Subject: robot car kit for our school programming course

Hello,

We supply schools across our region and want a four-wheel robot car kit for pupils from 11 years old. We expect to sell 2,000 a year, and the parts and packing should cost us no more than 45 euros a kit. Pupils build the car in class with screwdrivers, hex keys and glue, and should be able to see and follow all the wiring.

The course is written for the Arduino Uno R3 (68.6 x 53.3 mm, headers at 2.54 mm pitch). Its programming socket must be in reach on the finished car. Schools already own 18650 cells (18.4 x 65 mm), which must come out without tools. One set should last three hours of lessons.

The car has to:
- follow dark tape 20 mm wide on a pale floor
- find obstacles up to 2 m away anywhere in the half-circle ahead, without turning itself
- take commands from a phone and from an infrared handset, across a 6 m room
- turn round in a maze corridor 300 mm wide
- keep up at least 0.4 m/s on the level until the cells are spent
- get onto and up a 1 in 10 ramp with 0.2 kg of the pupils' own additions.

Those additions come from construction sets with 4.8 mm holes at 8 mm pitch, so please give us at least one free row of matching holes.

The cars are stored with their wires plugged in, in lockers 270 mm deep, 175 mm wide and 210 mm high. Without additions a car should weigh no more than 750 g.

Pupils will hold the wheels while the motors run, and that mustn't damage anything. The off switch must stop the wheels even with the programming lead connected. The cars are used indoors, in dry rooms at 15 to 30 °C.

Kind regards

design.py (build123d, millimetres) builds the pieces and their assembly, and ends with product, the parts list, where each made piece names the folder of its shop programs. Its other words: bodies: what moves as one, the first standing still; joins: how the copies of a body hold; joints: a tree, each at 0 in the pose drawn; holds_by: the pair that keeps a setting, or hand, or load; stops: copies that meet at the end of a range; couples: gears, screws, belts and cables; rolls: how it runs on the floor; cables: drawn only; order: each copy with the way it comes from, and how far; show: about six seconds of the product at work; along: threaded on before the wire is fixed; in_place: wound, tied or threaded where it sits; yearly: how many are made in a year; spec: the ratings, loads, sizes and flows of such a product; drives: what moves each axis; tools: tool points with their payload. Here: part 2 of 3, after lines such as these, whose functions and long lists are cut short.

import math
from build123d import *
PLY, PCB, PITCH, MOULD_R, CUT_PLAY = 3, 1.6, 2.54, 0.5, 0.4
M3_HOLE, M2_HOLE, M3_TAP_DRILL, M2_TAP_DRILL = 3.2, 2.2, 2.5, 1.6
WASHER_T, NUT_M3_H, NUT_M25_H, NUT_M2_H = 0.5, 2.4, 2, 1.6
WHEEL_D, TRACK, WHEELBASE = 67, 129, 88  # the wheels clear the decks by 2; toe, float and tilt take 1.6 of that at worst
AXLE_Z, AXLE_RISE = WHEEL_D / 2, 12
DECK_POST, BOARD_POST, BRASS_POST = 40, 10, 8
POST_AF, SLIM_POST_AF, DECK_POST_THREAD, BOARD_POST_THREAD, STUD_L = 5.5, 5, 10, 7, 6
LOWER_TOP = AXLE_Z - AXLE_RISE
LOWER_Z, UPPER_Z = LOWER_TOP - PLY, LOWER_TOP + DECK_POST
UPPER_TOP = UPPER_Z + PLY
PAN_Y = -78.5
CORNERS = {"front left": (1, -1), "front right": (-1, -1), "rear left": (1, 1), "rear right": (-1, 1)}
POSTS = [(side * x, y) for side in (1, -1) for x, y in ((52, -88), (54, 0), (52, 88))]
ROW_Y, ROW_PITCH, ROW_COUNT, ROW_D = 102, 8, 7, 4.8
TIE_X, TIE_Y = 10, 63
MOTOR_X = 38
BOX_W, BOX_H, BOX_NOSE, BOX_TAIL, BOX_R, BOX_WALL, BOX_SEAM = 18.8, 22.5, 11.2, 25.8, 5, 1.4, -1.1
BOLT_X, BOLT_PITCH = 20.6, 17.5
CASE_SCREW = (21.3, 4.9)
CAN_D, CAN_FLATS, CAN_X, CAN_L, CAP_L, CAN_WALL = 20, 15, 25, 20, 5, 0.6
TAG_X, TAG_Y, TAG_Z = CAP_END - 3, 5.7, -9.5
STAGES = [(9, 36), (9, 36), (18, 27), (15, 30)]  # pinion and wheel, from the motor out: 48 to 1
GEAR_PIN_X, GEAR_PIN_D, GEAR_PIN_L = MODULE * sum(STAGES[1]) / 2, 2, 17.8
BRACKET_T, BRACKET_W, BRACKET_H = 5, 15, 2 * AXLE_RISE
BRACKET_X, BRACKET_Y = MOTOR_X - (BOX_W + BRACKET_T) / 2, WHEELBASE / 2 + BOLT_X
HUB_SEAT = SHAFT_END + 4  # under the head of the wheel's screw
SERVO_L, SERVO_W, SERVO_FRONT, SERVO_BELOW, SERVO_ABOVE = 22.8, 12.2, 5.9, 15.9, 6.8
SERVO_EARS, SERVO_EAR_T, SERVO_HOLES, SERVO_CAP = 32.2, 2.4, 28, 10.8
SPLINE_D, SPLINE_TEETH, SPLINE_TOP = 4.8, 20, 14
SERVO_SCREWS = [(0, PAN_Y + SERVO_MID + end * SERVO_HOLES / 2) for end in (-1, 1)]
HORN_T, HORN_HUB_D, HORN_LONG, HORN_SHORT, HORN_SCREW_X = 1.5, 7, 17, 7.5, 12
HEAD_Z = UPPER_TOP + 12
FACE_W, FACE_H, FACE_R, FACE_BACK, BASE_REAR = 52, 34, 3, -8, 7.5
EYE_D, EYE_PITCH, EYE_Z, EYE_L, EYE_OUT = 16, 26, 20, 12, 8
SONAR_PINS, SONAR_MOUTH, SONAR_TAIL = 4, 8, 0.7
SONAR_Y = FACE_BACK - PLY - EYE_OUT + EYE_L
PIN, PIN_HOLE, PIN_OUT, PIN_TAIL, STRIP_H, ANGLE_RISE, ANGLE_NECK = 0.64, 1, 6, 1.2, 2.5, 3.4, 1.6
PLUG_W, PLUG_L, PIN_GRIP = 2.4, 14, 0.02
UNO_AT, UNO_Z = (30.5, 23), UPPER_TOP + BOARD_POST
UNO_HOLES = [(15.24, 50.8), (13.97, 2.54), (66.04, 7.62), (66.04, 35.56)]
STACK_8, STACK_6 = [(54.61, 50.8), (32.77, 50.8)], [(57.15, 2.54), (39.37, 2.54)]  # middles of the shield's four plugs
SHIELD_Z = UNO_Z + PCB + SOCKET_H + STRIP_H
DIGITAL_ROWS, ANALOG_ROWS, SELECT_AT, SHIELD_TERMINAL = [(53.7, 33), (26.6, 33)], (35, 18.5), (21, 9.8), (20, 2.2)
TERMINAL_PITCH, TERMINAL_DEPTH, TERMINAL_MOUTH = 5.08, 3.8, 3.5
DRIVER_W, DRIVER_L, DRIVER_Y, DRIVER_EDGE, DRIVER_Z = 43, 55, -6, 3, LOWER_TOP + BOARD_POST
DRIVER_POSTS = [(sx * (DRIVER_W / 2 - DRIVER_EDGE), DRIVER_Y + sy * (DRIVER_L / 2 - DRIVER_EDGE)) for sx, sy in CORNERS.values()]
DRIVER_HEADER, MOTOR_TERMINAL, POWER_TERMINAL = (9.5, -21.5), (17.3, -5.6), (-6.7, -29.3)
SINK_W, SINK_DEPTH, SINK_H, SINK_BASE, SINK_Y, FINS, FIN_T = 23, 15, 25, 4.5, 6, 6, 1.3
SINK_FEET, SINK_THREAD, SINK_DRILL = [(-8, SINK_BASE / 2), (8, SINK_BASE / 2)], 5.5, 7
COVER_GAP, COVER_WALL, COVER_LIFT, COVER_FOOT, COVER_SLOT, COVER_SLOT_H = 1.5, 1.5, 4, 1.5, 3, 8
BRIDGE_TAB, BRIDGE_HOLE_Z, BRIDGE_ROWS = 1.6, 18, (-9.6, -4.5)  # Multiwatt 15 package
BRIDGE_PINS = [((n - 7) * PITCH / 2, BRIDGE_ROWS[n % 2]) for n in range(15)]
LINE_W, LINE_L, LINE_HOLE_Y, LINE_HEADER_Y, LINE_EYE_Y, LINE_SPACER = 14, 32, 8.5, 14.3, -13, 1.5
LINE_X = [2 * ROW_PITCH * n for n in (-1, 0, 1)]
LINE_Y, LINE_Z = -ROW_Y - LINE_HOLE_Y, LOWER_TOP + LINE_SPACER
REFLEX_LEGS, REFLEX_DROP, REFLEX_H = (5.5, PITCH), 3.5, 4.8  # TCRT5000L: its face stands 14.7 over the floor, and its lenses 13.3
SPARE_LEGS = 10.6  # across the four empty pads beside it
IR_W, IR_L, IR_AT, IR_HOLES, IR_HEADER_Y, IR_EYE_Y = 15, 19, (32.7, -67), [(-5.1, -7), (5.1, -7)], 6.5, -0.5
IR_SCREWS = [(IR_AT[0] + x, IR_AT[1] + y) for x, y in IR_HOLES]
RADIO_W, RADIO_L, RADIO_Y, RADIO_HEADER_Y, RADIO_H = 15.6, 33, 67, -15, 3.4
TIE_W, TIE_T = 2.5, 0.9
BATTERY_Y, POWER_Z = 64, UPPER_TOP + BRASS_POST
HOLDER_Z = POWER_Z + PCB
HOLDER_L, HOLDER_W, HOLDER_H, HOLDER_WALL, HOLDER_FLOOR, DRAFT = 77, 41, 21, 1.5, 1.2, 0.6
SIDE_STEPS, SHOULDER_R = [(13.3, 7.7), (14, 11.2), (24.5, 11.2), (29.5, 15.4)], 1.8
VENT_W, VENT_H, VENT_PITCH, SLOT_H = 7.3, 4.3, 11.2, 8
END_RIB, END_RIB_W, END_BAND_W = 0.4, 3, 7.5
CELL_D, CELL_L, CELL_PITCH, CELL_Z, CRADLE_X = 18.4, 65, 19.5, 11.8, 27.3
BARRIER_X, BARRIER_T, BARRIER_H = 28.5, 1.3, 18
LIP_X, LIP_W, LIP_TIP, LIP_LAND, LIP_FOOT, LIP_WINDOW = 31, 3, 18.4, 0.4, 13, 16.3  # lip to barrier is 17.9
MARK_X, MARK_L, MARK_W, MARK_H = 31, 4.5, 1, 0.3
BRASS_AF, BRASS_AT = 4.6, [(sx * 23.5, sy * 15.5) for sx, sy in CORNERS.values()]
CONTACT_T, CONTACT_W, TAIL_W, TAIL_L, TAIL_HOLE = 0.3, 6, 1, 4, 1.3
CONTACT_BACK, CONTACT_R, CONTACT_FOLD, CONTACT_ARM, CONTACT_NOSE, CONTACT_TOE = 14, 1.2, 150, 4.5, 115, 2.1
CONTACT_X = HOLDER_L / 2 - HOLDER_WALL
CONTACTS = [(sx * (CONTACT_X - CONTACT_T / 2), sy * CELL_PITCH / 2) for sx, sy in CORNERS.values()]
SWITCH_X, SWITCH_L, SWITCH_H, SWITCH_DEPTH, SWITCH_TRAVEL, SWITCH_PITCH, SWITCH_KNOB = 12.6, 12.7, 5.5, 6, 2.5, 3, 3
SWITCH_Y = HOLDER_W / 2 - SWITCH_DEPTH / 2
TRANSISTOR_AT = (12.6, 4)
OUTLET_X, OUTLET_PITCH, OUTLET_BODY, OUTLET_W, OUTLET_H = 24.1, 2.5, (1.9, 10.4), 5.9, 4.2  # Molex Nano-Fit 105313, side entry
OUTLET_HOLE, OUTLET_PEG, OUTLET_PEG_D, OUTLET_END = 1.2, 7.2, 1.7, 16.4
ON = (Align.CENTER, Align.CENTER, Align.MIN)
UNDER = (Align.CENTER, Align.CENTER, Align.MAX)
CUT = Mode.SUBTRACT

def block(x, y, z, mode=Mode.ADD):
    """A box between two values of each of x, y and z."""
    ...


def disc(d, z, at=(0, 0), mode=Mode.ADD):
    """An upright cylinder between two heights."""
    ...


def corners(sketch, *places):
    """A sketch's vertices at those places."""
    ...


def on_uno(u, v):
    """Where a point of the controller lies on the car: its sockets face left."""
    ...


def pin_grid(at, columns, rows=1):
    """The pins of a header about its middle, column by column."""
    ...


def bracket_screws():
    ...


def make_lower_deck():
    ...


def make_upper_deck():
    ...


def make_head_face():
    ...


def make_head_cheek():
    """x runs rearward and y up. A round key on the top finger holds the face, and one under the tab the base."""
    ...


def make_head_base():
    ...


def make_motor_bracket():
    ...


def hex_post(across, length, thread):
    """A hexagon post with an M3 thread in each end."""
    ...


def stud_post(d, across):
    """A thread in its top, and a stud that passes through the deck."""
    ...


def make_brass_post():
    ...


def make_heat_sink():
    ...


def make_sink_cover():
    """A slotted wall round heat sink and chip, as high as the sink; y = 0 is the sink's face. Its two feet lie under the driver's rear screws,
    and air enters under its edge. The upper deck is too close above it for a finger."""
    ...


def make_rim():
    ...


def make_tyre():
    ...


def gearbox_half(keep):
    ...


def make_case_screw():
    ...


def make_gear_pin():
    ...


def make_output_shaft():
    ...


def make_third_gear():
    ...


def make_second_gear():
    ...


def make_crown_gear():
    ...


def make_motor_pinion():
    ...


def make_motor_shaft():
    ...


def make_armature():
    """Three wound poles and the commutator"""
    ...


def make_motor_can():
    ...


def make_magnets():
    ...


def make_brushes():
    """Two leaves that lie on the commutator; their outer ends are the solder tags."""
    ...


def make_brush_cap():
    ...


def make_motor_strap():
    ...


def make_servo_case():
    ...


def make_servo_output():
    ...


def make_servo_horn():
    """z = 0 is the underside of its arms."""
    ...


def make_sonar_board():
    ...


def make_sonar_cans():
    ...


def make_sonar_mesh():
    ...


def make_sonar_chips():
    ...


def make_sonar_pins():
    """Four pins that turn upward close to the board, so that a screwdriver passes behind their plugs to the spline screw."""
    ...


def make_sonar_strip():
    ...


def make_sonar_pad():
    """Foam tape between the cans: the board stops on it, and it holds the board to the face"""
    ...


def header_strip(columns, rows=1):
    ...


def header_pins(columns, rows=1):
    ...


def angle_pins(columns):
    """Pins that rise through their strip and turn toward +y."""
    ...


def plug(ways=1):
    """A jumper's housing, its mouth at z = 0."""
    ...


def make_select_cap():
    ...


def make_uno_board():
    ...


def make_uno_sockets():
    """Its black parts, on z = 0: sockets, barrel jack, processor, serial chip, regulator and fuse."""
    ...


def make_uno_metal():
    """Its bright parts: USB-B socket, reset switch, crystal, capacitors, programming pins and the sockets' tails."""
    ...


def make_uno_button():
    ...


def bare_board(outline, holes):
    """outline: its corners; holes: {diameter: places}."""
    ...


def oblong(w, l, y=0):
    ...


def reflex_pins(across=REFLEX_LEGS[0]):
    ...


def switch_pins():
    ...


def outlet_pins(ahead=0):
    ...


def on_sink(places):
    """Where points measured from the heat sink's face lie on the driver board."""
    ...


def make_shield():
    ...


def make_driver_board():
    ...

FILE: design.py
def make_line_board():
    pins = pin_grid((0, LINE_HEADER_Y), 4) + [(x, LINE_EYE_Y + y) for x, y in reflex_pins() + reflex_pins(SPARE_LEGS)]
    return bare_board(oblong(LINE_W, LINE_L), {M3_HOLE: [(0, LINE_HOLE_Y)], PIN_HOLE: pins})


def make_infrared_board():
    return bare_board(oblong(IR_W, IR_L), {M2_HOLE: IR_HOLES, PIN_HOLE: pin_grid((0, IR_HEADER_Y), 3) + pin_grid((0, IR_EYE_Y), 3)})


def make_power_board():
    return bare_board(oblong(HOLDER_L, HOLDER_W), {M3_HOLE: BRASS_AT, TAIL_HOLE: CONTACTS, PIN_HOLE: switch_pins(),
                                                   OUTLET_HOLE: outlet_pins(), OUTLET_PEG_D: outlet_pins(OUTLET_PEG)})


# ======== Parts that stand on those boards
def make_bridge_chip():
    """L298N: the back of its tab lies on y = 0."""
    with BuildPart() as chip:
        block((-10, 10), (-4.8, 0), (3.5, 14.2))
        block((-10, 10), (-BRIDGE_TAB, 0), (14.2, BRIDGE_HOLE_Z + 2.8))
        with Locations(Plane.XZ), Locations((0, BRIDGE_HOLE_Z)):
            Hole(1.85)
        for x, y in BRIDGE_PINS:
            block((x - 0.38, x + 0.38), (y - 0.28, y + 0.28), (-PCB - PIN_TAIL, 4))
            block((x - 0.38, x + 0.38), (y - 0.28, -3), (3.5, 4))
    return chip.part


def make_reflex_body():
    """TCRT5000, hanging under z = 0 with its two lenses down."""
    face = -REFLEX_DROP - REFLEX_H
    with BuildPart() as sensor:
        with BuildSketch(Plane.XY.offset(-REFLEX_DROP)):
            RectangleRounded(10.2, 5.8, 1.2)
        extrude(amount=-REFLEX_H)
        block((-0.5, 0.5), (-2.9, 2.9), (face - 1.4, 0))
        with Locations((-REFLEX_LEGS[0] / 2, 0, face), (REFLEX_LEGS[0] / 2, 0, face)):
            Sphere(1.45)
    return sensor.part


def make_reflex_legs():
    with BuildPart() as legs:
        for at in reflex_pins():
            disc(0.9, (-REFLEX_DROP, PCB + 0.6), at)
    return legs.part


def make_infrared_eye():
    """VS1838B in its screen, looking to -y."""
    with BuildPart() as eye:
        block((-3.3, 3.3), (-1.8, 1.6), (3, 10.6))
        with Locations((0, -1.8, 7)):
            Sphere(2.2, rotation=(0, 0, 90))
            for lean in (-45, 45):  # the screen's cross over the lens
                Cylinder(2.5, 0.5, rotation=(0, lean, 0))
        for x, y in pin_grid((0, 0), 3):
            disc(0.9, (-PCB - PIN_TAIL, 3), (x, y))
    return eye.part


def make_radio_board():
    return bare_board(oblong(RADIO_W, RADIO_L), {PIN_HOLE: pin_grid((0, RADIO_HEADER_Y), 6)})


def make_radio_module():
    with BuildPart() as module:
        block((-6.5, 6.5), (RADIO_L / 2 - 27, RADIO_L / 2 - 0.3), (PCB, PCB + 0.9))
        block((-3, 3), (TIE_Y - RADIO_Y - 3, TIE_Y - RADIO_Y + 3), (PCB + 0.9, RADIO_H))
        block((-1.3, 1.9), (2, 4.5), (PCB + 0.9, RADIO_H))
    return module.part


def make_cable_tie():
    with BuildPart() as tie:
        with BuildSketch(Plane.XZ):
            drawn = [(TIE_X - 1, -PLY), (TIE_X - 1, 0), (RADIO_W / 2, PCB), (6.5, PCB + 0.9), (3, RADIO_H)]
            inside = Polygon(*drawn, *((-x, z) for x, z in drawn[::-1]), align=None, mode=Mode.PRIVATE)
            offset(inside, TIE_T)
            add(inside, mode=CUT)
        extrude(amount=TIE_W / 2, both=True)
        block((TIE_X - 1, TIE_X + 3), (-2.2, 2.2), (0.4, RADIO_H + 0.8))
    return tie.part


def make_switch_frame():
    """Right-angle slide switch, hanging under z = 0 with its knob to +y."""
    with BuildPart() as frame:
        Box(SWITCH_L, SWITCH_DEPTH, SWITCH_H, align=UNDER)
        block((-SWITCH_L / 2, SWITCH_L / 2), (SWITCH_DEPTH / 2, SWITCH_DEPTH / 2 + 0.4), (-SWITCH_H, 1))
        reach = (SWITCH_KNOB + SWITCH_TRAVEL) / 2
        block((-reach, reach), (0, SWITCH_DEPTH), (-4.3, -1.2), CUT)
        block((-reach - 1, reach + 1), (-1, 2), (-4.8, -0.7), CUT)
        for x, y in switch_pins():
            disc(0.9, (0, PCB), (x - SWITCH_X, y - SWITCH_Y))
    return frame.part


def make_switch_knob():
    with BuildPart() as knob:
        block((-SWITCH_KNOB / 2, SWITCH_KNOB / 2), (0, SWITCH_DEPTH / 2 + 4), (-4.25, -1.25))
        block((-SWITCH_KNOB / 2 - 0.9, SWITCH_KNOB / 2 + 0.9), (-0.95, 1.95), (-4.75, -0.75))
    return knob.part


def make_power_transistor():
    """TO-252, soldered under z = 0."""
    with BuildPart() as transistor:
        block((-3.3, 3.3), (-3, 3), (-2.3, 0))
        block((-2.6, 2.6), (3, 4), (-0.5, 0))
        for x in (-2.3, 2.3):
            block((x - 0.4, x + 0.4), (-5.8, -3), (-0.5, 0))
    return transistor.part


def make_outlet():
    """Hanging under z = 0, with its pins at x = 0, two pegs, and a ramp for the plug's latch."""
    rear, mouth = OUTLET_BODY
    with BuildPart() as socket:
        block(OUTLET_BODY, (-OUTLET_W / 2, OUTLET_W / 2), (-OUTLET_H, 0))
        block((rear + 2, mouth), (0.6 - OUTLET_W / 2, OUTLET_W / 2 - 0.6), (0.6 - OUTLET_H, -0.6), CUT)
        with BuildSketch(Plane.XZ):
            Polygon((mouth - 3, -OUTLET_H), (mouth - 3, -OUTLET_H - 0.8), (mouth - 1, -OUTLET_H), align=None)
        extrude(amount=0.8, both=True)
        for _, y in outlet_pins():
            disc(OUTLET_HOLE - 0.1, (-OUTLET_H / 2, PCB + PIN_TAIL), (0, y))
            block((0, rear), (y - 0.3, y + 0.3), (-OUTLET_H / 2, 0.6 - OUTLET_H / 2))
            disc(OUTLET_PEG_D - 0.1, (0, PCB), (OUTLET_PEG, y))
    return socket.part


def make_outlet_plug():
    rear, mouth = OUTLET_BODY
    with BuildPart() as housing:
        block((rear + 2, mouth), (0.59 - OUTLET_W / 2, OUTLET_W / 2 - 0.59), (0.59 - OUTLET_H, -0.59))
        block((mouth, OUTLET_END), (-OUTLET_W / 2, OUTLET_W / 2), (-OUTLET_H, -0.3))
        block((mouth + 1, mouth + 2), (-1.5, 1.5), (-OUTLET_H - 1, -OUTLET_H))
        block((mouth - 4, OUTLET_END - 0.5), (-1.5, 1.5), (-OUTLET_H - 1.7, -OUTLET_H - 1))
    return housing.part


# ======== Battery
def snap_lips(mode):
    """Four lips that reach over the cells' widest line; the walls spring aside as a cell passes
    Mode.INTERSECT gives the lips, and Mode.SUBTRACT the room under them, down through the floor."""
    face, back, top = HOLDER_W / 2 - HOLDER_WALL + 0.3, HOLDER_W / 2 - 0.5, SIDE_STEPS[-1][1]
    with BuildPart() as lips:
        with BuildSketch(), GridLocations(2 * LIP_X, LIP_WINDOW + back, 2, 2):
            Rectangle(LIP_W, back - LIP_WINDOW)
        extrude(amount=top, taper=DRAFT)
        with BuildSketch(Plane.YZ):
            foot = (face - LIP_FOOT * math.tan(math.radians(DRAFT)), LIP_FOOT)
            Polygon((face, 0), (back + 1, 0), (back + 1, top), (LIP_TIP, top), (LIP_TIP, top - LIP_LAND), foot, align=None)
            mirror(about=Plane.YZ)
        extrude(amount=HOLDER_L / 2, both=True, mode=mode)
    return lips.part


def holder_openings():
    """What the mould forms from below: vents, a slot behind each contact, the lips' windows, and one over the power socket's pins."""
    with BuildPart() as openings:
        add(snap_lips(CUT))
        for way in (1, -1):
            with BuildSketch(Plane.XZ.offset(way * HOLDER_W / 2)), GridLocations(VENT_PITCH, 0, 2, 1):  # open to the foot
                Trapezoid(VENT_W, VENT_H, 88, align=(Align.CENTER, Align.MIN))
            extrude(amount=HOLDER_WALL + 1, both=True)
            with BuildSketch(Plane.YZ.offset(way * HOLDER_L / 2)), GridLocations(CELL_PITCH, 0, 2, 1):
                Trapezoid(TAIL_W + 0.6, SLOT_H, 89, align=(Align.CENTER, Align.MIN))
            extrude(amount=HOLDER_WALL + 0.6, both=True)
        with BuildSketch(), Locations((OUTLET_X, 0)):
            RectangleRounded(3.6, OUTLET_W, 1)
        extrude(amount=HOLDER_FLOOR + 0.3, taper=2)
    return openings.part


def make_cell_holder():
    inner_l, inner_w, wall_top = HOLDER_L - 2 * HOLDER_WALL, HOLDER_W - 2 * HOLDER_WALL + 0.2, SIDE_STEPS[-1][1]
    with BuildPart() as holder:
        with BuildSketch():
            Rectangle(HOLDER_L, HOLDER_W)
        extrude(amount=HOLDER_H, taper=DRAFT)
        with BuildSketch(Plane.XY.offset(HOLDER_FLOOR)):
            Rectangle(inner_l, inner_w)
        extrude(amount=HOLDER_H, taper=-DRAFT, mode=CUT)
        fillet(holder.edges().filter_by(Axis.X).group_by(Axis.Z)[1], MOULD_R)
        with BuildSketch(Plane.XZ) as scoop:  # the long walls step down, so that fingers reach the cells
            steps = [*SIDE_STEPS, (inner_l / 2 - 0.2, wall_top), (inner_l / 2 + 0.3, HOLDER_H + 1)]
            Polygon(*((-x, z) for x, z in steps[::-1]), *steps, align=None)
            fillet(corners(scoop, *((way * x, z) for way in (-1, 1) for x, z in (steps[1], steps[-2]))), SHOULDER_R)
        extrude(amount=HOLDER_W, both=True, mode=CUT)
        with BuildSketch():  # ribs on the end walls: at the corners, in the middle and behind each contact
            with GridLocations(HOLDER_L, (HOLDER_W - END_RIB_W) / 2, 2, 3):
                Rectangle(2 * END_RIB, END_RIB_W)
            with GridLocations(HOLDER_L, CELL_PITCH, 2, 2):
                Rectangle(2 * END_RIB, END_BAND_W)
        extrude(amount=HOLDER_H, taper=DRAFT)
        with BuildSketch(Plane.XY.offset(HOLDER_FLOOR)):  # divider
            Rectangle(inner_l + 1, BARRIER_T)
        extrude(amount=BARRIER_H - HOLDER_FLOOR, taper=DRAFT)
        with BuildSketch(Plane.XZ), Locations((0, BARRIER_H + 1)):  # its ends stay higher than the contacts, so that no tool can lie on both
            Trapezoid(2 * BARRIER_X, BARRIER_H - HOLDER_FLOOR - 4, 80, rotation=180, align=(Align.CENTER, Align.MIN))
        extrude(amount=BARRIER_T, both=True, mode=CUT)
        with BuildSketch(Plane.XY.offset(HOLDER_FLOOR)), GridLocations(2 * CRADLE_X, 0, 2, 1):  # cradles
            Rectangle(1.2, inner_w + 1)
        extrude(amount=5, taper=DRAFT)
        with Locations(Plane.YZ), Locations((-CELL_PITCH / 2, CELL_Z), (CELL_PITCH / 2, CELL_Z)):  # 18650 cells
            Cylinder(CELL_D / 2, CELL_L + 2, mode=CUT)
        with BuildSketch():  # windows over the board's solder joints
            with GridLocations(0, 21, 1, 2):
                RectangleRounded(38, 15, 1)
            with Locations(*BRASS_AT):
                Circle(M3_HOLE / 2)
        extrude(amount=HOLDER_FLOOR, mode=CUT)
        with BuildSketch(Plane.XY.offset(HOLDER_FLOOR)):  # plus and minus in each bay
            with GridLocations(2 * MARK_X, CELL_PITCH, 2, 2):
                Rectangle(MARK_W, MARK_L)
            with Locations((MARK_X, -CELL_PITCH / 2), (-MARK_X, CELL_PITCH / 2)):
                Rectangle(MARK_L, MARK_W)
        extrude(amount=MARK_H)
        add(holder_openings(), mode=CUT)
        add(snap_lips(Mode.INTERSECT))
    return holder.part


def make_cell_contact():
    """Its back lies on x = 0 and its shoulders on z = 0; the spring arm reaches toward -x, drawn free: a cell presses it back 0.7, with 6 N.
    Its toe points at the back and lands there at 1.2, so that a thumb or a fall can't flatten the arm"""
    r = CONTACT_R + CONTACT_T / 2
    with BuildPart() as contact:
        with BuildSketch(Plane.XZ):
            with BuildLine():
                back = Line((-CONTACT_T / 2, -TAIL_L), (-CONTACT_T / 2, CONTACT_BACK))
                fold = JernArc(back @ 1, back % 1, r, CONTACT_FOLD)
                arm = PolarLine(fold @ 1, CONTACT_ARM, direction=fold % 1)
                nose = JernArc(arm @ 1, arm % 1, r, CONTACT_NOSE)
                PolarLine(nose @ 1, CONTACT_TOE, direction=nose % 1)
            trace(line_width=CONTACT_T)
        extrude(amount=CONTACT_W / 2, both=True)
        for way in (-1, 1):
            block((-1, 1), (way * TAIL_W / 2, way * CONTACT_W), (-TAIL_L, 0), CUT)
    return contact.part


def make_cell():
    with BuildPart() as cell:
        disc(CELL_D, (0, CELL_L - 1.2))
        chamfer(cell.edges().filter_by(GeomType.CIRCLE), 0.45)
        disc(6.6, (CELL_L - 1.2, CELL_L))
        with Locations((0, 0, CELL_L - 4.5)):  # the crimp, seen through the sleeve
            Torus(CELL_D / 2 + 1, 1.2, mode=CUT)
    return cell.part


# ======== Fasteners
def cap_screw(d, length):
    """ISO 4762."""
    head, key = {2: (3.8, 1.5), 2.5: (4.5, 2), 3: (5.5, 2.5)}[d]
    with BuildPart() as screw:
        disc(head, (0, d))
        chamfer(screw.edges().group_by(Axis.Z)[-1], d / 10)
        disc(d, (-length, 0))
        with BuildSketch(Plane.XY.offset(d)):
            RegularPolygon(key / 2, 6, major_radius=False)
        extrude(amount=-0.55 * d, mode=CUT)
    return screw.part


def pan_screw(d, length, head, height, point=0.0):
    """A domed head with a cross recess; a tapping screw has a point."""
    with BuildPart() as screw:
        disc(head, (0, height))
        fillet(screw.edges().group_by(Axis.Z)[-1], height / 2)
        disc(d, (point - length, 0))
        if point:
            with Locations((0, 0, -length)):
                Cone(0.2, d / 2, point, align=ON)
        for turn in (0, 90):
            with Locations((0, 0, height)):
                Box(head / 2, d / 5, height, rotation=(0, 0, turn), mode=CUT)
    return screw.part


def button_screw(length):
    """ISO 7380, M3."""
    with BuildPart() as screw:
        with BuildSketch(Plane.XZ):
            with BuildLine():
                dome = RadiusArc((1.4, 1.65), (2.85, 0.35), 3)
                Polyline(dome @ 1, (2.85, 0), (1.5, 0), (1.5, -length), (0, -length), (0, 1.65), dome @ 0)
            make_face()
        revolve()
        with BuildSketch(Plane.XY.offset(1.65)):
            RegularPolygon(1, 6, major_radius=False)
        extrude(amount=-1.1, mode=CUT)
    return screw.part


def nut(d, across, height):
    with BuildPart() as hexagon:
        with BuildSketch():
            RegularPolygon(across / 2, 6, major_radius=False)
            Circle(d / 2, mode=CUT)
        extrude(amount=height)
    return hexagon.part


def washer(thickness):
    with BuildPart() as ring:
        disc(7, (0, thickness))
        Hole(M3_HOLE / 2)
    return ring.part


# ======== Where things stand
DOWN = Rot(180, 0, 0)
DRIVES = [Plane((side * MOTOR_X, end * WHEELBASE / 2, AXLE_Z), x_dir=(0, end, 0), z_dir=(side, 0, 0)).location for side, end in CORNERS.values()]
WHEELS = [drive * Pos(0, 0, TRACK / 2 - MOTOR_X) for drive in DRIVES]
TYRES = [wheel * Rot(180 * (side > 0), 0, 0) for wheel, (side, _) in zip(WHEELS, CORNERS.values())]  # every tread points forward
BOLTS = [drive * Pos(BOLT_X, way * BOLT_PITCH / 2, 0) for drive in DRIVES for way in (-1, 1)]
LINES = [Pos(x, LINE_Y, LINE_Z) for x in LINE_X]
AT_DRIVER = Pos(0, 0, DRIVER_Z + PCB)
AT_RADIO = Pos(0, RADIO_Y, LOWER_TOP)
AT_IR = Pos(*IR_AT, UPPER_TOP)
AT_UNO = Pos(*UNO_AT, UNO_Z) * Rot(0, 0, 180)
AT_SHIELD = Pos(*UNO_AT, SHIELD_Z) * Rot(0, 0, 180)
AT_POWER = Pos(0, BATTERY_Y, POWER_Z)
AT_SERVO, AT_HEAD = Pos(0, PAN_Y, UPPER_TOP), Pos(0, PAN_Y, HEAD_Z)
AT_SONAR = AT_HEAD * Plane((0, SONAR_Y, EYE_Z), x_dir=(-1, 0, 0), z_dir=(0, 1, 0)).location
STACKED = {8: [AT_SHIELD * Pos(*at) * DOWN for at in STACK_8], 6: [AT_SHIELD * Pos(*at) * DOWN for at in STACK_6] + [AT_DRIVER * Pos(*DRIVER_HEADER)]}
ROWS = [AT_SHIELD * Pos(*at, PCB) for at in (*DIGITAL_ROWS, ANALOG_ROWS, SELECT_AT)]
ANGLED = {4: [line * Pos(0, LINE_HEADER_Y, PCB) for line in LINES],
          3: [AT_IR * Pos(0, IR_HEADER_Y, PCB)], 6: [AT_RADIO * Pos(0, RADIO_HEADER_Y, PCB) * Rot(0, 0, 180)]}
SHORT_POSTS = [(*at, LOWER_TOP) for at in DRIVER_POSTS] + [(*on_uno(*at), UPPER_TOP) for at in UNO_HOLES[2:]]
AT_SLIM = Pos(*on_uno(*UNO_HOLES[0]), UPPER_TOP)  # M2.5, since the Uno's 10-way socket leaves no room for an M3 head


# ======== Wiring. An end is (the plug's place, the pins that it grips)
def on_shield(pin, row):
    """Row G, V or S of one of the controller's pins."""
    n = int(pin[1:])
    header, column, name = (2, n, "Analog pins-1") if pin[0] == "A" else (n // 8, 7 - n % 8, f"Digital pins-{n // 8 + 1}")
    at = pin_grid((0, 0), 6 if pin[0] == "A" else 8, 3)[3 * column + "SVG".index(row)]
    return ROWS[header] * Pos(*at, STRIP_H), name


def on_angle(columns, copy, n):
    x = pin_grid((0, 0), columns)[n][0]
    return ANGLED[columns][copy] * Plane((x, ANGLE_NECK, ANGLE_RISE), x_dir=(0, 0, 1), z_dir=(0, 1, 0)).location, f"Angle pins {columns}-{copy + 1}"


def on_sonar(n):
    x = pin_grid((0, 0), 4)[n][0]
    return AT_SONAR * Plane((x, SONAR_MOUTH, PCB + PITCH / 2), x_dir=(0, 0, 1), z_dir=(0, 1, 0)).location, "Sonar pins-1"


def on_driver(n):
    return STACKED[6][2] * Pos(*pin_grid((0, 0), 6)[n], STRIP_H), "Pins 6-3"


def shifted(points, x, y=0, z=0):
    return [(a + x, b + y, c + z) for a, b, c in points]


COLOURS = dict(black="#1a1a1a", white="#eeeeee", grey="#9a9aa0", purple="#6a3fa8", blue="#1f55c0", green="#1f9d62", yellow="#e3cf3a",
               orange="#ee8a4a", red="#c8252b", brown="#6b4630")
WIRE_D = 1.4
SONAR_LOOPS = ([(-23, -7, 137), (-20, -16, 168), (-15, -44, 183), (-9, -73, 168), (-3, -83, 140)],
               [(-15, -2, 132), (-12, -12, 164), (-7, -45, 182), (-2, -76, 169), (0, -84, 141)])
DRIVER_RIBBON = [(9, -28, 57.5), (4, -39, 58), (0, -48, 70), (-1, -49, 88), (-3, -49, 106), (-7, -44, 120), (-12, -32, 125)]  # dressed back out of the head's sweep
LINE_RIBBON = [(0, -55, 34), (0, -44, 52), (0, -40, 75), (0, -37, 108), (0, -27, 128), (0, -11, 135), (0, 2, 124)]
IR_RIBBON = [(33, -36, 75), (33.5, -31, 92), (34.5, -28, 116), (31, -23, 129), (14, -9, 131), (0, 2, 122)]
RADIO_RIBBON = [(1, 29, 31), (2, 27.5, 46), (3, 29, 63), (9, 37, 84), (17, 47, 104), (19, 48, 123), (14, 30, 137), (7, 8, 133), (3, -6, 119)]

# Each jumper: colour, its two ends, the way between them, and the body at its second end
JUMPERS = [
    *((colour, on_shield(*pin), on_sonar(n), shifted(SONAR_LOOPS[n in (1, 2)], step * WIRE_D), "head") for colour, pin, n, step in (
        ("white", ("D3", "V"), 0, 1), ("yellow", ("D3", "S"), 1, 1), ("green", ("D7", "S"), 2, 0), ("black", ("D3", "G"), 3, 0))),
    *((colour, on_driver(n), on_shield(pin, "S"), shifted(DRIVER_RIBBON, (n - 2.5) * WIRE_D), "chassis") for n, (colour, pin) in enumerate((
        ("grey", "D5"), ("purple", "D4"), ("blue", "D2"), ("green", "D12"), ("yellow", "D8"), ("orange", "D6")))),
    *((colour, on_angle(4, k, n), on_shield(f"A{2 - k}", row), [(LINE_X[k] * 0.7 + (j - 1) * 2, -70, 29.5), *shifted(LINE_RIBBON, (3 * k + j - 5) * WIRE_D)], "chassis")
      for k, colours in enumerate((("purple", "blue", "white"), ("red", "brown", "orange"), ("purple", "blue", "grey")))
      for j, (colour, n, row) in enumerate(zip(colours, (0, 1, 3), "VGS"))),
    *((colour, on_angle(3, 0, n), on_shield("A3", row), shifted(IR_RIBBON, (n - 1) * WIRE_D, (1 - n) * WIRE_D / 2), "chassis") for n, (colour, row) in enumerate((
        ("grey", "S"), ("purple", "V"), ("blue", "G")))),
    *((colour, on_angle(6, 0, n + 1), on_shield(*pin), shifted(RADIO_RIBBON, (1.5 - n) * WIRE_D), "chassis") for n, (colour, pin) in enumerate((
        ("red", ("D11", "V")), ("brown", ("D11", "G")), ("black", ("D10", "S")), ("white", ("D11", "S"))))),
]
PLUGS = [end for jumper in JUMPERS for end in jumper[1:3]]
SERVO_PLUG = on_shield("D9", "V")


def wire(colour, start, via, end, d=WIRE_D, last="chassis"):
    """start, end: (point, the way the wire leaves that terminal)."""
    points = [Vector(start[0]), *map(Vector, via), Vector(end[0])]
    ways = [Vector(start[1]), *((b - a).normalized() + (c - b).normalized() for a, b, c in zip(points, points[1:], points[2:])), -Vector(end[1])]
    bodies = ["chassis"] * (len(points) - 1) + [last]
    rounded = lambda v: [round(k, 2) for k in v]
    return {"d": d, "finish": COLOURS[colour] + " plastic", "through": [[b, rounded(p), rounded(w.normalized())] for b, p, w in zip(bodies, points, ways)]}


def tail(place, across=0):
    """Where the wire leaves a plug."""
    return (place * Pos(0, across, PLUG_L)).position, Plane(place).z_dir


def motor_leads():
    """The two motors of a side share one terminal. Red is on the same tag of every unit, so upper in one motor and lower in the other,
    and outputs 1 and 3 high roll all four wheels the same way."""
    leads = []
    for (side, end), drive in zip(CORNERS.values(), DRIVES):
        for colour, way in (("red", 1), ("black", -1)):
            tag = (drive * Pos(TAG_X, way * TAG_Y, TAG_Z)).position
            up, y = math.copysign(0.9, tag.Z - AXLE_Z), MOTOR_TERMINAL[1] + way * TERMINAL_PITCH / 2
            mouth = (side * (MOTOR_TERMINAL[0] + TERMINAL_DEPTH), y, DRIVER_Z + PCB + TERMINAL_MOUTH)
            via = [(21.5, end * 83, AXLE_Z + 3 * up), (19, end * 66, AXLE_Z + up), (16, end * 46, 39 + up), (25, end * 26, 42 + up), (30 - way * end, y + end * 8, 38.5 + up)]
            leads.append(wire(colour, (tag, (-side, -end * 0.3, 0)), [(side * x, y, z) for x, y, z in via], (mouth, (side, 0, 0))))
    return leads


def supply_leads():
    """Battery to driver, and the driver's 5 V up to the shield; both pairs pass the rear hole, and keep 5 from the heat sink."""
    inlet = lambda n: ((POWER_TERMINAL[0] + (n - 1) * TERMINAL_PITCH, POWER_TERMINAL[1] - TERMINAL_DEPTH, DRIVER_Z + PCB + TERMINAL_MOUTH), (0, -1, 0))
    plug_end = lambda n: ((OUTLET_X + OUTLET_END, BATTERY_Y + outlet_pins()[n][1], POWER_Z - OUTLET_H / 2), (1, 0, 0))
    shield = lambda way: ((*on_uno(SHIELD_TERMINAL[0] - TERMINAL_DEPTH, SHIELD_TERMINAL[1] + way * TERMINAL_PITCH / 2), SHIELD_Z + PCB + TERMINAL_MOUTH), (1, 0, 0))
    under = [(-3, 37, 57.5), (-16, 32, 54), (-21.5, 16, 53), (-19, -12, 53)]
    turn = lambda n, x=0: shifted([(-2, -32, 53), (0, -41, 45)], inlet(n)[0][0] + x)
    across = [(47, 56, 69.5), (38.5, 46, 68.5), (23, 40.5, 68), (8, 39, 66)]
    up = [(19, 30, 76), (14, 34, 69.5), (7, 35.5, 62.5)]
    return [wire("red", plug_end(0), shifted(across, 1, 0.5, 1.2) + shifted(under, -1.8, 1.2) + turn(0), inlet(0), 1.7),
            wire("black", plug_end(1), shifted(across, -0.5, -1) + under + turn(1, -0.9), inlet(1), 1.7),
            wire("red", shield(-1), [(22.5, 26, 84.5)] + shifted(up, 0, 1) + shifted(under, 1.8, -1.2, -2.2) + turn(2), inlet(2), 1.7),
            wire("black", shield(1), [(23.5, 21.5, 86)] + shifted(up, 1.5, -0.8) + shifted(under, 0, 0, -2.2) + turn(1, 0.9), inlet(1), 1.7)]


def servo_leads():
    way = [(0, -91, 45), (1, -84, 38.5), (6, -56, 47), (8, -45, 64), (12, -38, 88), (15, -32, 106), (10, -23, 119), (2, -14, 117)]
    start = lambda n: (((n - 1) * 1.2, PAN_Y - SERVO_FRONT, UPPER_TOP - SERVO_BELOW + 3), (0, -1, 0))
    return [wire(colour, start(n), shifted(way, (n - 1) * 1.2), tail(SERVO_PLUG[0], (1 - n) * PITCH), 1.2) for n, colour in enumerate(("brown", "red", "orange"))]


def each(places, piece):
    return [place * piece for place in places]


if __name__ == "__main__":
    on_pin = [drive * Pos(GEAR_PIN_X, 0, 0) for drive in DRIVES]
    row_holes = [Pos(x, -ROW_Y) for x in LINE_X]
    eyes = [line * Pos(0, LINE_EYE_Y) for line in LINES]
    assembly = Compound(children=[
        Pos(0, 0, LOWER_Z) * make_lower_deck(),  # Lower deck-1
        Pos(0, 0, UPPER_Z) * make_upper_deck(),  # Upper deck-1
        *each([Pos(*at, LOWER_TOP) * Rot(0, 0, 30) for at in POSTS], hex_post(POST_AF, DECK_POST, DECK_POST_THREAD)),  # Deck post
        *each([Pos(*at, LOWER_Z) * DOWN for at in POSTS] + [Pos(*at, UPPER_TOP) for at in POSTS], cap_screw(3, 10)),  # Deck screw

        *each(DRIVES, gearbox_half(Keep.TOP)),  # Gearbox body
        *each(DRIVES, gearbox_half(Keep.BOTTOM)),  # Gearbox lid
        *each([drive * Pos(CASE_SCREW[0], way * CASE_SCREW[1], BOX_WALL + 1 - BOX_W / 2) * DOWN for drive in DRIVES for way in (-1, 1)], make_case_screw()),  # Case screw
        *each(on_pin, make_gear_pin()),  # Gear pin
        *each(on_pin, make_crown_gear()),  # Crown gear
        *each(DRIVES, make_second_gear()),  # Second gear
        *each(on_pin, make_third_gear()),  # Third gear
        *each(DRIVES, make_output_shaft()),  # Output shaft
        *each(DRIVES, make_motor_can()),  # Motor can
        *each(DRIVES, make_magnets()),  # Motor magnets
        *each(DRIVES, make_armature()),  # Armature
        *each(DRIVES, make_motor_shaft()),  # Motor shaft
        *each(DRIVES, make_motor_pinion()),  # Motor pinion
        *each(DRIVES, make_brush_cap()),  # Brush cap
        *each(DRIVES, make_brushes()),  # Motor brushes
        *each(DRIVES, make_motor_strap()),  # Motor strap
        *each([Pos(side * BRACKET_X, end * BRACKET_Y, LOWER_TOP) for side, end in CORNERS.values()], make_motor_bracket()),  # Motor bracket
        *each([bolt * Pos(0, 0, BOX_W / 2) for bolt in BOLTS], pan_screw(3, 30, 5.6, 2.4)),  # Motor bolt
        *each([bolt * Pos(0, 0, -BOX_W / 2 - BRACKET_T) * DOWN for bolt in BOLTS], nut(3, 5.5, NUT_M3_H)),  # Motor nut
        *each([Pos(*at, LOWER_Z - WASHER_T) for at in bracket_screws()], washer(WASHER_T)),  # Bracket washer
        *each([Pos(*at, LOWER_Z - WASHER_T) * DOWN for at in bracket_screws()], cap_screw(3, 8)),  # Bracket screw
        *each(WHEELS, make_rim()),  # Rim
        *each(TYRES, make_tyre()),  # Tyre
        *each([wheel * Pos(0, 0, HUB_SEAT) for wheel in WHEELS], pan_screw(2.2, 9.5, 4.2, 1.8, 1.7)),  # Wheel screw

        *each([Pos(*at) for at in SHORT_POSTS], stud_post(3, POST_AF)),  # Board post
        *each([Pos(x, y, z - PLY) * DOWN for x, y, z in SHORT_POSTS], nut(3, 5.5, NUT_M3_H)),  # Post nut
        *each([Pos(x, y, z + BOARD_POST + PCB + COVER_FOOT * ((x, y) in DRIVER_POSTS[2:])) for x, y, z in SHORT_POSTS], cap_screw(3, 8)),  # Board screw
        AT_SLIM * stud_post(2.5, SLIM_POST_AF),  # Slim post-1
        AT_SLIM * Pos(0, 0, -PLY) * DOWN * nut(2.5, 5, NUT_M25_H),  # Slim nut-1
        AT_SLIM * Pos(0, 0, BOARD_POST + PCB) * cap_screw(2.5, 8),  # Slim screw-1

        Pos(0, 0, DRIVER_Z) * make_driver_board(),  # Driver board-1
        AT_DRIVER * Pos(0, SINK_Y) * make_bridge_chip(),  # Bridge chip-1
        AT_DRIVER * Pos(0, SINK_Y) * make_heat_sink(),  # Heat sink-1
        AT_DRIVER * Pos(0, SINK_Y) * make_sink_cover(),  # Sink cover-1
        AT_DRIVER * Pos(0, SINK_Y - BRIDGE_TAB, BRIDGE_HOLE_Z) * Rot(90, 0, 0) * pan_screw(3, 6, 5.6, 2.4),  # Sink screw-1
        *each([Pos(*at, DRIVER_Z) * DOWN for at in on_sink(SINK_FEET)], cap_screw(2, 6)),  # Sink foot screw

        *each(LINES, make_line_board()),  # Line board
        *each(eyes, make_reflex_body()),  # Reflex sensor
        *each(eyes, make_reflex_legs()),  # Reflex legs
        *each([at * Pos(0, 0, LOWER_TOP) for at in row_holes], washer(LINE_SPACER)),  # Line spacer
        *each([at * Pos(0, 0, LOWER_Z - WASHER_T) for at in row_holes], washer(WASHER_T)),  # Line washer
        *each([at * Pos(0, 0, LOWER_Z - WASHER_T) * DOWN for at in row_holes], cap_screw(3, 10)),  # Line screw
        *each([at * Pos(0, 0, LINE_Z + PCB) * Rot(0, 0, 30) for at in row_holes], nut(3, 5.5, NUT_M3_H)),  # Line nut
        AT_RADIO * make_radio_board(),  # Radio board-1
        AT_RADIO * make_radio_module(),  # Radio module-1
        Pos(0, TIE_Y, LOWER_TOP) * make_cable_tie(),  # Cable tie-1

        AT_SERVO * make_servo_case(),  # Servo case-1
        AT_SERVO * make_servo_output(),  # Servo output-1
        AT_IR * make_infrared_board(),  # Infrared board-1
        AT_IR * Pos(0, IR_EYE_Y, PCB) * make_infrared_eye(),  # Infrared receiver-1
        *each([Pos(*at, UPPER_TOP + SERVO_EAR_T) for at in SERVO_SCREWS] + [Pos(*at, UPPER_TOP + PCB) for at in IR_SCREWS], cap_screw(2, 8)),  # Small screw
        *each([Pos(*at, UPPER_Z) * DOWN for at in SERVO_SCREWS + IR_SCREWS], nut(2, 4, NUT_M2_H)),  # Small nut

        AT_UNO * make_uno_board(),  # Uno board-1
        AT_UNO * Pos(0, 0, PCB) * make_uno_sockets(),  # Uno sockets-1
        AT_UNO * Pos(0, 0, PCB) * make_uno_metal(),  # Uno USB socket-1
        AT_UNO * Pos(0, 0, PCB) * make_uno_button(),  # Uno button-1
        AT_SHIELD * make_shield(),  # Shield-1
        *each(STACKED[8], header_strip(8)),  # Strip 8
        *each(STACKED[8], header_pins(8)),  # Pins 8
        *each(STACKED[6], header_strip(6)),  # Strip 6
        *each(STACKED[6], header_pins(6)),  # Pins 6
        *each(ROWS[:2], header_strip(8, 3)),  # Digital strip
        *each(ROWS[:2], header_pins(8, 3)),  # Digital pins
        ROWS[2] * header_strip(6, 3),  # Analog strip-1
        ROWS[2] * header_pins(6, 3),  # Analog pins-1
        ROWS[3] * header_strip(2),  # Select strip-1
        ROWS[3] * header_pins(2),  # Select pins-1
        ROWS[3] * Pos(0, 0, STRIP_H) * make_select_cap(),  # Select cap-1
        *each(ANGLED[3], header_strip(3)),  # Angle strip 3
        *each(ANGLED[3], angle_pins(3)),  # Angle pins 3
        *each(ANGLED[4], header_strip(4)),  # Angle strip 4
        *each(ANGLED[4], angle_pins(4)),  # Angle pins 4
        *each(ANGLED[6], header_strip(6)),  # Angle strip 6
        *each(ANGLED[6], angle_pins(6)),  # Angle pins 6
        *each([place for place, _ in PLUGS], plug()),  # Jumper plug
        SERVO_PLUG[0] * plug(3),  # Servo plug-1

        *each([Pos(x, BATTERY_Y + y, UPPER_TOP) for x, y in BRASS_AT], make_brass_post()),  # Brass post
        *each([Pos(x, BATTERY_Y + y, UPPER_Z) * DOWN for x, y in BRASS_AT], cap_screw(3, 6)),  # Brass post screw
        *each([Pos(x, BATTERY_Y + y, HOLDER_Z + HOLDER_FLOOR) for x, y in BRASS_AT], button_screw(6)),  # Holder screw
        AT_POWER * make_power_board(),  # Power board-1
        AT_POWER * Pos(SWITCH_X, SWITCH_Y) * make_switch_frame(),  # Switch frame-1
        AT_POWER * Pos(SWITCH_X + SWITCH_TRAVEL / 2, SWITCH_Y) * make_switch_knob(),  # Switch knob-1
        AT_POWER * Pos(*TRANSISTOR_AT) * make_power_transistor(),  # Power transistor-1
        AT_POWER * Pos(OUTLET_X, 0) * make_outlet(),  # Power socket-1
        AT_POWER * Pos(OUTLET_X, 0) * make_outlet_plug(),  # Power plug-1
        Pos(0, BATTERY_Y, HOLDER_Z) * make_cell_holder(),  # Cell holder-1
        *each([Pos(math.copysign(CONTACT_X, x), BATTERY_Y + y, HOLDER_Z + HOLDER_FLOOR) * Rot(0, 0, 180 * (x < 0)) for x, y in CONTACTS], make_cell_contact()),  # Cell contact
        *each([Pos(way * CELL_L / 2, BATTERY_Y + way * CELL_PITCH / 2, HOLDER_Z + CELL_Z) * Rot(0, -way * 90, 0) for way in (-1, 1)], make_cell()),  # Cell

        AT_HEAD * make_head_base(),  # Head base-1
        AT_HEAD * Pos(0, FACE_BACK) * Rot(90, 0, 0) * make_head_face(),  # Head face-1
        *each([AT_HEAD * Plane.YZ.offset(x).location for x in (FACE_W / 2 - PLY, -FACE_W / 2)], make_head_cheek()),  # Head cheek
        AT_HEAD * Pos(0, 0, PLY) * make_servo_horn(),  # Servo horn-1
        *each([AT_HEAD * Pos(way * HORN_SCREW_X, 0) * DOWN for way in (-1, 1)], pan_screw(2.2, 6.5, 4.2, 1.8, 1.7)),  # Horn screw
        AT_HEAD * Pos(0, 0, PLY) * pan_screw(2, 5, 4, 1.6),  # Spline screw-1
        AT_SONAR * make_sonar_board(),  # Sonar board-1
        AT_SONAR * make_sonar_cans(),  # Sonar cans-1
        *each([AT_SONAR * Pos(way * EYE_PITCH / 2, 0) for way in (-1, 1)], make_sonar_mesh()),  # Sonar mesh
        AT_SONAR * make_sonar_chips(),  # Sonar chips-1
        AT_SONAR * make_sonar_strip(),  # Sonar strip-1
        AT_SONAR * make_sonar_pins(),  # Sonar pins-1
        AT_SONAR * make_sonar_pad(),  # Sonar pad-1
    ])


# ======== The product
UP, BELOW = (0, 0, 1), (0, 0, -1)
GEARMOTOR, SERVO = "TT DC gear motor 48:1, 6 V 1.2 A", "SG90 micro servo 5 V"
UNO, SONAR, RADIO = "Arduino Uno R3 controller 5 V", "HC-SR04 ultrasonic sensor module 5 V", "HM-10 BLE 4.0 radio module 5 V"
REFLEX, SWITCH = "TCRT5000L reflective optical sensor", "slide switch SPDT right-angle 30 V 0.5 A"
GEARMOTOR_PARTS = {  # finish, material, grams
    "Gearbox body": ("#e2c614 plastic", "ABS", 3.8), "Gearbox lid": ("#e2c614 plastic", "ABS", 3.1), "Gear pin": ("steel", "steel C45", 0.4),
    "Crown gear": ("white plastic", "acetal (POM)", 0.5), "Second gear": ("white plastic", "acetal (POM)", 1), "Third gear": ("white plastic", "acetal (POM)", 0.6),
    "Output shaft": ("white plastic", "acetal (POM)", 1.4), "Motor can": ("zinc steel", "steel DC01", 6.4), "Motor magnets": ("dark grey plastic", "ferrite", 3.8),
    "Armature": ("copper", "copper", 6), "Motor shaft": ("steel", "steel C45", 0.9), "Motor pinion": ("white plastic", "acetal (POM)", 0.1),
    "Brush cap": ("black plastic", "PA6", 0.8), "Motor brushes": ("tin", "phosphor bronze", 0.1), "Motor strap": ("#d5d8da plastic", "PP", 0.4)}
HEADERS = {"Strip 8": ("Pins 8", "1 x 8"), "Strip 6": ("Pins 6", "1 x 6"), "Digital strip": ("Digital pins", "3 x 8"), "Analog strip": ("Analog pins", "3 x 6"),
           "Select strip": ("Select pins", "1 x 2"), **{f"Angle strip {n}": (f"Angle pins {n}", f"1 x {n} right-angle") for n in ANGLED}}
HEADER_COPIES = {  # the board that each copy is soldered to
    "Strip 8": ["Shield-1"] * 2, "Strip 6": ["Shield-1", "Shield-1", "Driver board-1"], "Digital strip": ["Shield-1"] * 2, "Analog strip": ["Shield-1"],
    "Select strip": ["Shield-1"], "Angle strip 3": ["Infrared board-1"], "Angle strip 6": ["Radio board-1"],
    "Angle strip 4": ["Line board-1", "Line board-2", "Line board-3"]}


def copies(name, first, last=None):
    return [f"{name}-{n}" for n in range(first, (last or first) + 1)]


def made(folder, material, finish, **more):
    return {"folder": folder, "material": material, "finish": finish, **more}


def bought(name, finish, material, grams=None, **more):
    return {"bought": name, "finish": finish, "material": material, **({"grams": grams} if grams else {}), **more}


def tapped(d, pitch, *spans):
    return [{"male": False, "d": d, "pitch": pitch, "from": [0, 0, a], "to": [0, 0, b]} for a, b in spans]


def standoff(d, pitch):
    stud = {"male": True, "d": d, "pitch": pitch, "from": [0, 0, 0], "to": [0, 0, -STUD_L]}
    return bought(f"nylon hexagon standoff M{d} x {BOARD_POST} + {STUD_L}, male and female", "black plastic", "PA6", 0.3,
                  threads=[*tapped(d, pitch, (BOARD_POST, BOARD_POST - BOARD_POST_THREAD)), stud])


def put(names, way=UP, travel=30):
    return {"put": [names] if isinstance(names, str) else names, "from": list(way), "travel": travel}


def header_steps(board):
    return [put([f"{strip}-{n}", f"{HEADERS[strip][0]}-{n}"], BELOW if strip.startswith("Strip") and board == "Shield-1" else UP, 15)
            for strip, boards in HEADER_COPIES.items() for n, on in enumerate(boards, 1) if on == board]


def plug_steps(*headers):
    return [put(f"Jumper plug-{n}", tuple(round(k) for k in Plane(place).z_dir), 8) for n, (place, pins) in enumerate(PLUGS, 1) if pins in headers]


def drive_steps(n, side):
    return [{"group": f"drive {n}", "steps": [
        {"put": [f"{part}-{n}" for part in GEARMOTOR_PARTS] + copies("Case screw", 2 * n - 1, 2 * n)}, put(f"Motor bracket-{n}", (-side, 0, 0), 20),
        put(copies("Motor bolt", 2 * n - 1, 2 * n), (side, 0, 0), 35), put(copies("Motor nut", 2 * n - 1, 2 * n), (-side, 0, 0), 12)]},
        put(f"@drive {n}"), put(copies("Bracket washer", 2 * n - 1, 2 * n), BELOW, 10), put(copies("Bracket screw", 2 * n - 1, 2 * n), BELOW, 15)]


def drive_joints(corner, drive):
    """The wheel, and the gears and the rotor that turn it."""
    hinge = lambda name, x, axis: {"name": f"{corner} {name}", "type": "hinge", "on": "chassis", "moves": f"{corner} {name}",
                                   "at": [round(k, 3) for k in (drive * Pos(x, 0, 0)).position], "axis": [round(k) for k in axis]}
    across = Vector(1, 0, 0)
    return [hinge("wheel", 0, across), hinge("third gear", GEAR_PIN_X, across), hinge("second gear", 0, across), hinge("crown gear", GEAR_PIN_X, across),
            hinge("rotor", CAN_X + CAN_L / 2, Plane(drive).x_dir * Plane(drive).z_dir.X)]


def drive_couples(corner, n):
    train = [("wheel", "Output shaft"), ("third gear", "Third gear"), ("second gear", "Second gear"), ("crown gear", "Crown gear"), ("rotor", "Motor pinion")]
    return [{"follows": f"{corner} {b[0]}", "drive": f"{corner} {a[0]}", "ratio": wheel / pinion * (1 if b[0] == "rotor" else -1), "between": [f"{b[1]}-{n}", f"{a[1]}-{n}"]}
            for a, b, (pinion, wheel) in zip(train, train[1:], STAGES[::-1])]


NUMBERED = list(enumerate(CORNERS, 1))
SONAR_COPIES = ["Sonar board-1", "Sonar cans-1", "Sonar chips-1", "Sonar strip-1", "Sonar pins-1", *copies("Sonar mesh", 1, 2)]

product = {
    "name": "Four-wheel Arduino robot car",
    "yearly": 2000,
    "pieces": {
        "Lower deck": made("lower_deck", "plywood", "plywood"),
        "Upper deck": made("upper_deck", "plywood", "plywood"),
        "Head base": made("head_base", "plywood", "plywood"),
        "Head face": made("head_face", "plywood", "plywood"),
        "Head cheek": made("head_cheek", "plywood", "plywood"),
        "Motor bracket": made("motor_bracket", "aluminium 6061-T6", "aluminium"),
        "Brass post": made("brass_post", "brass C360", "brass"),
        "Heat sink": made("heat_sink", "aluminium 6063-T6", "black anodised"),
        "Sink cover": made("sink_cover", "PA6", "black plastic"),
        "Rim": made("rim", "ABS", "#e2cc12 plastic"),
        "Tyre": made("tyre", "rubber NR", "black rubber"),
        "Cell holder": made("cell_holder", "ABS V0", "black plastic"),
        "Cell contact": made("cell_contact", "phosphor bronze", "nickel", flexible=True),
        "Shield": made("shield", "FR4", "#173f8a plastic"),
        "Driver board": made("driver_board", "FR4", "#b3202a plastic"),
        "Line board": made("line_board", "FR4", "#14506e plastic"),
        "Infrared board": made("infrared_board", "FR4", "black plastic"),
        "Power board": made("power_board", "FR4", "black plastic"),
        **{part: bought(GEARMOTOR, *facts) for part, facts in GEARMOTOR_PARTS.items()},
        "Case screw": bought(GEARMOTOR, "zinc steel", "cold-heading steel C10C", 0.3),
        "Servo case": bought(SERVO, "#1b2a6b plastic", "PC", 8.4),
        "Servo output": bought(SERVO, "white plastic", "acetal (POM)", 0.4, threads=tapped(2, 0.4, (SPLINE_TOP, SPLINE_TOP - 5))),
        "Servo horn": bought("cross horn, 20-tooth spline", "black plastic", "PA6", 0.4),
        "Servo plug": bought("3-way plug housing 2.54 with crimp sockets", "black plastic", "PA6", 0.4),
        "Uno board": bought(UNO, "#125a86 plastic", "FR4", 11),
        "Uno sockets": bought(UNO, "black plastic", "PA6", 9),
        "Uno USB socket": bought(UNO, "nickel", "brass C260", 5),
        "Uno button": bought(UNO, "#c0504d plastic", "PA6", 0.1),
        "Sonar board": bought(SONAR, "#17477e plastic", "FR4", 2.8),
        "Sonar cans": bought(SONAR, "aluminium", "aluminium 3003-H14", 4.4),
        "Sonar mesh": bought(SONAR, "black plastic", "PA6", 0.1),
        "Sonar chips": bought(SONAR, "black plastic", "epoxy", 0.4),
        "Sonar strip": bought(SONAR, "black plastic", "PBT-GF30", 0.1),
        "Sonar pins": bought(SONAR, "tin", "brass C260", 0.2),
        "Sonar pad": bought("double-sided foam tape 9 x 12 x 1", "black rubber", "foam"),
        "Radio board": bought(RADIO, "#17477e plastic", "FR4", 1.8),
        "Radio module": bought(RADIO, "#3d5a2a plastic", "FR4", 1),
        "Reflex sensor": bought(REFLEX, "black plastic", "PC", 0.3),
        "Reflex legs": bought(REFLEX, "tin", "copper", 0.1),
        "Infrared receiver": bought("VS1838B infrared receiver 38 kHz 5 V", "tin", "steel DC01", 0.5),
        "Bridge chip": bought("L298N dual H-bridge chip 46 V 2 A, Multiwatt 15", "black plastic", "copper", 5),
        "Switch frame": bought(SWITCH, "nickel", "steel DC01", 0.9),
        "Switch knob": bought(SWITCH, "black plastic", "acetal (POM)", 0.1),
        "Power transistor": bought("P-channel MOSFET 40 V 40 A, TO-252", "black plastic", "epoxy", 0.3),
        "Power socket": bought("Molex Nano-Fit 105313 socket, 2 poles, side entry, 6.5 A", "#efe6cf plastic", "PA6", 0.3),
        "Power plug": bought("Molex Nano-Fit 105307 plug, 2 poles, 6.5 A", "white plastic", "PA6", 0.2),
        **{strip: bought(f"pin header 2.54, {size}", "black plastic", "PBT-GF30") for strip, (_, size) in HEADERS.items()},
        **{pins: bought(f"pin header 2.54, {size}", "tin", "brass C260") for pins, size in HEADERS.values()},
        "Select cap": bought("jumper cap 2.54", "#e6c020 plastic", "PBT-GF30", 0.1),
        "Jumper plug": bought("jumper wire plug 2.54, female, with half its 200 mm lead", "black plastic", "PA6", 0.45),
        "Cell": {"bought": "CELL 18650", "finish": "#7fb6e6 plastic", "grams": 48},  # INR18650-35V: 3.5 Ah, 10 A continuous
        "Cable tie": bought("cable tie 2.5 x 100", "black plastic", "PA6", 0.2, flexible=True),
        "Deck post": bought("nylon hexagon standoff M3 x 40", "black plastic", "PA6", 1, threads=tapped(3, 0.5, (0, DECK_POST_THREAD), (DECK_POST, DECK_POST - DECK_POST_THREAD))),
        "Board post": standoff(3, 0.5),
        "Slim post": standoff(2.5, 0.45),
        "Line spacer": bought("nylon spacer 3.2 x 7 x 1.5", "black plastic", "PA6", 0.05),
        "Holder screw": bought("ISO7380 M3x6", "black plastic", "PA6", 0.1),  # nylon, since its head lies beside a cell
        # The nuts and the bracket screws take a thread locker that is safe on ABS
        **{name: {"bought": size, "finish": "blackened steel"} for name, size in {
            "Deck screw": "ISO4762 M3x10", "Line screw": "ISO4762 M3x10", "Bracket screw": "ISO4762 M3x8", "Post nut": "ISO4032 M3",
            "Board screw": "ISO4762 M3x8", "Brass post screw": "ISO4762 M3x6", "Small screw": "ISO4762 M2x8",
            "Line nut": "ISO4032 M3", "Small nut": "ISO4032 M2", "Slim screw": "ISO4762 M2.5x8", "Slim nut": "ISO4032 M2.5",
            "Sink foot screw": "ISO4762 M2x6"}.items()},
        **{name: {"bought": size, "finish": "zinc steel"} for name, size in {
            "Motor bolt": "ISO7045 M3x30", "Motor nut": "ISO4032 M3", "Sink screw": "ISO7045 M3x6", "Line washer": "ISO7089 M3",
            "Horn screw": "TAPPING 2.2x6.5", "Wheel screw": "TAPPING 2.2x9.5", "Spline screw": "ISO7045 M2x5", "Bracket washer": "ISO7089 M3"}.items()},
    },
    "bodies": {
        "chassis": ["Lower deck-1"],
        "head": ["Servo output-1", "Servo horn-1", "Spline screw-1", *copies("Horn screw", 1, 2), "Head base-1", "Head face-1", *copies("Head cheek", 1, 2),
                 *SONAR_COPIES, "Sonar pad-1", *(f"Jumper plug-{n}" for n, (_, pins) in enumerate(PLUGS, 1) if pins == "Sonar pins-1")],
        "switch knob": ["Switch knob-1"],
        **{f"{corner} {body}": [f"{part}-{n}" for part in parts] for n, corner in NUMBERED for body, parts in {
            "wheel": ["Output shaft", "Rim", "Tyre", "Wheel screw"], "third gear": ["Third gear"], "second gear": ["Second gear"], "crown gear": ["Crown gear"],
            "rotor": ["Motor shaft", "Armature", "Motor pinion"]}.items()},
    },
    "joins": [
        *([f"Rim-{n}", f"Output shaft-{n}", "press"] for n, _ in NUMBERED),
        *([f"Tyre-{n}", f"Rim-{n}", "press"] for n, _ in NUMBERED),  # stretched over a flange, and 3.4 % under its seats
        ["Head face-1", "Head base-1", "glue"],  # wood glue in the fingers
        *([cheek, plate, "glue"] for cheek in copies("Head cheek", 1, 2) for plate in ("Head face-1", "Head base-1")),
        ["Sonar cans-1", "Head face-1", "press"], ["Sonar pad-1", "Head face-1", "glue"], ["Sonar pad-1", "Sonar board-1", "glue"],
        *([f"{HEADERS[strip][0]}-{n}", board, "solder"] for strip, boards in HEADER_COPIES.items() for n, board in enumerate(boards, 1)),
        # Plugs and sockets grip their pins by sprung contacts, and pull off by hand
        *([pins, "Uno sockets-1", "press"] for pins in copies("Pins 8", 1, 2) + copies("Pins 6", 1, 2)),
        *([f"Jumper plug-{n}", pins, "press"] for n, (_, pins) in enumerate(PLUGS, 1)),
        ["Servo plug-1", SERVO_PLUG[1], "press"], ["Select cap-1", "Select pins-1", "press"], ["Power plug-1", "Power socket-1", "press"],
        *([f"Reflex legs-{n}", f"Line board-{n}", "solder"] for n in (1, 2, 3)),
        ["Bridge chip-1", "Driver board-1", "solder"], ["Infrared receiver-1", "Infrared board-1", "solder"],
        *([part, "Power board-1", "solder"] for part in ["Switch frame-1", "Power transistor-1", "Power socket-1", *copies("Cell contact", 1, 4)]),
        *([cell, "Cell holder-1", "snap"] for cell in copies("Cell", 1, 2)),  # under two lips, and between two sprung contacts
        ["Cable tie-1", "Radio board-1", "tie"], ["Cable tie-1", "Lower deck-1", "tie"],
    ],
    "joints": [
        *(joint for corner, drive in zip(CORNERS, DRIVES) for joint in drive_joints(corner, drive)),
        {"name": "head pan", "type": "hinge", "on": "chassis", "moves": "head", "at": [0, PAN_Y, UPPER_TOP + SERVO_CAP - 1], "axis": [0, 0, 1], "range": [-90, 90]},
        {"name": "power switch", "type": "slide", "on": "chassis", "moves": "switch knob", "at": [SWITCH_X, BATTERY_Y + SWITCH_Y, POWER_Z - SWITCH_H / 2],
         "axis": [-1, 0, 0], "range": [0, SWITCH_TRAVEL], "holds_by": ["Switch knob-1", "Switch frame-1"]},  # on at 0; the detent is the switch's own
    ],
    "stops": [{"joint": "power switch", "at": at, "between": ["Switch knob-1", "Switch frame-1"]} for at in (0, SWITCH_TRAVEL)],
    "couples": [couple for n, corner in NUMBERED for couple in drive_couples(corner, n)],
    "drives": [
        # The gearmotor's figures at 6 V; at a stall the bridge leaves it about 4.5 V, and so 0.06 N m
        *({"joint": f"{corner} wheel", "by": [f"Gearbox body-{n}", f"Output shaft-{n}"], "rated": 0.03, "peak": 0.08, "speed": 1200} for n, corner in NUMBERED),
        {"joint": "head pan", "by": ["Servo case-1", "Servo output-1"], "rated": 0.06, "peak": 0.17, "speed": 500},
    ],
    "tools": [{"on": "Sonar cans-1", "at": [0, PAN_Y + SONAR_Y - EYE_L, HEAD_Z + EYE_Z], "payload_kg": 0}],
    "rolls": {"along": [0, -1, 0], "wheels": [[f"{corner} wheel", f"Tyre-{n}"] for n, corner in NUMBERED]},
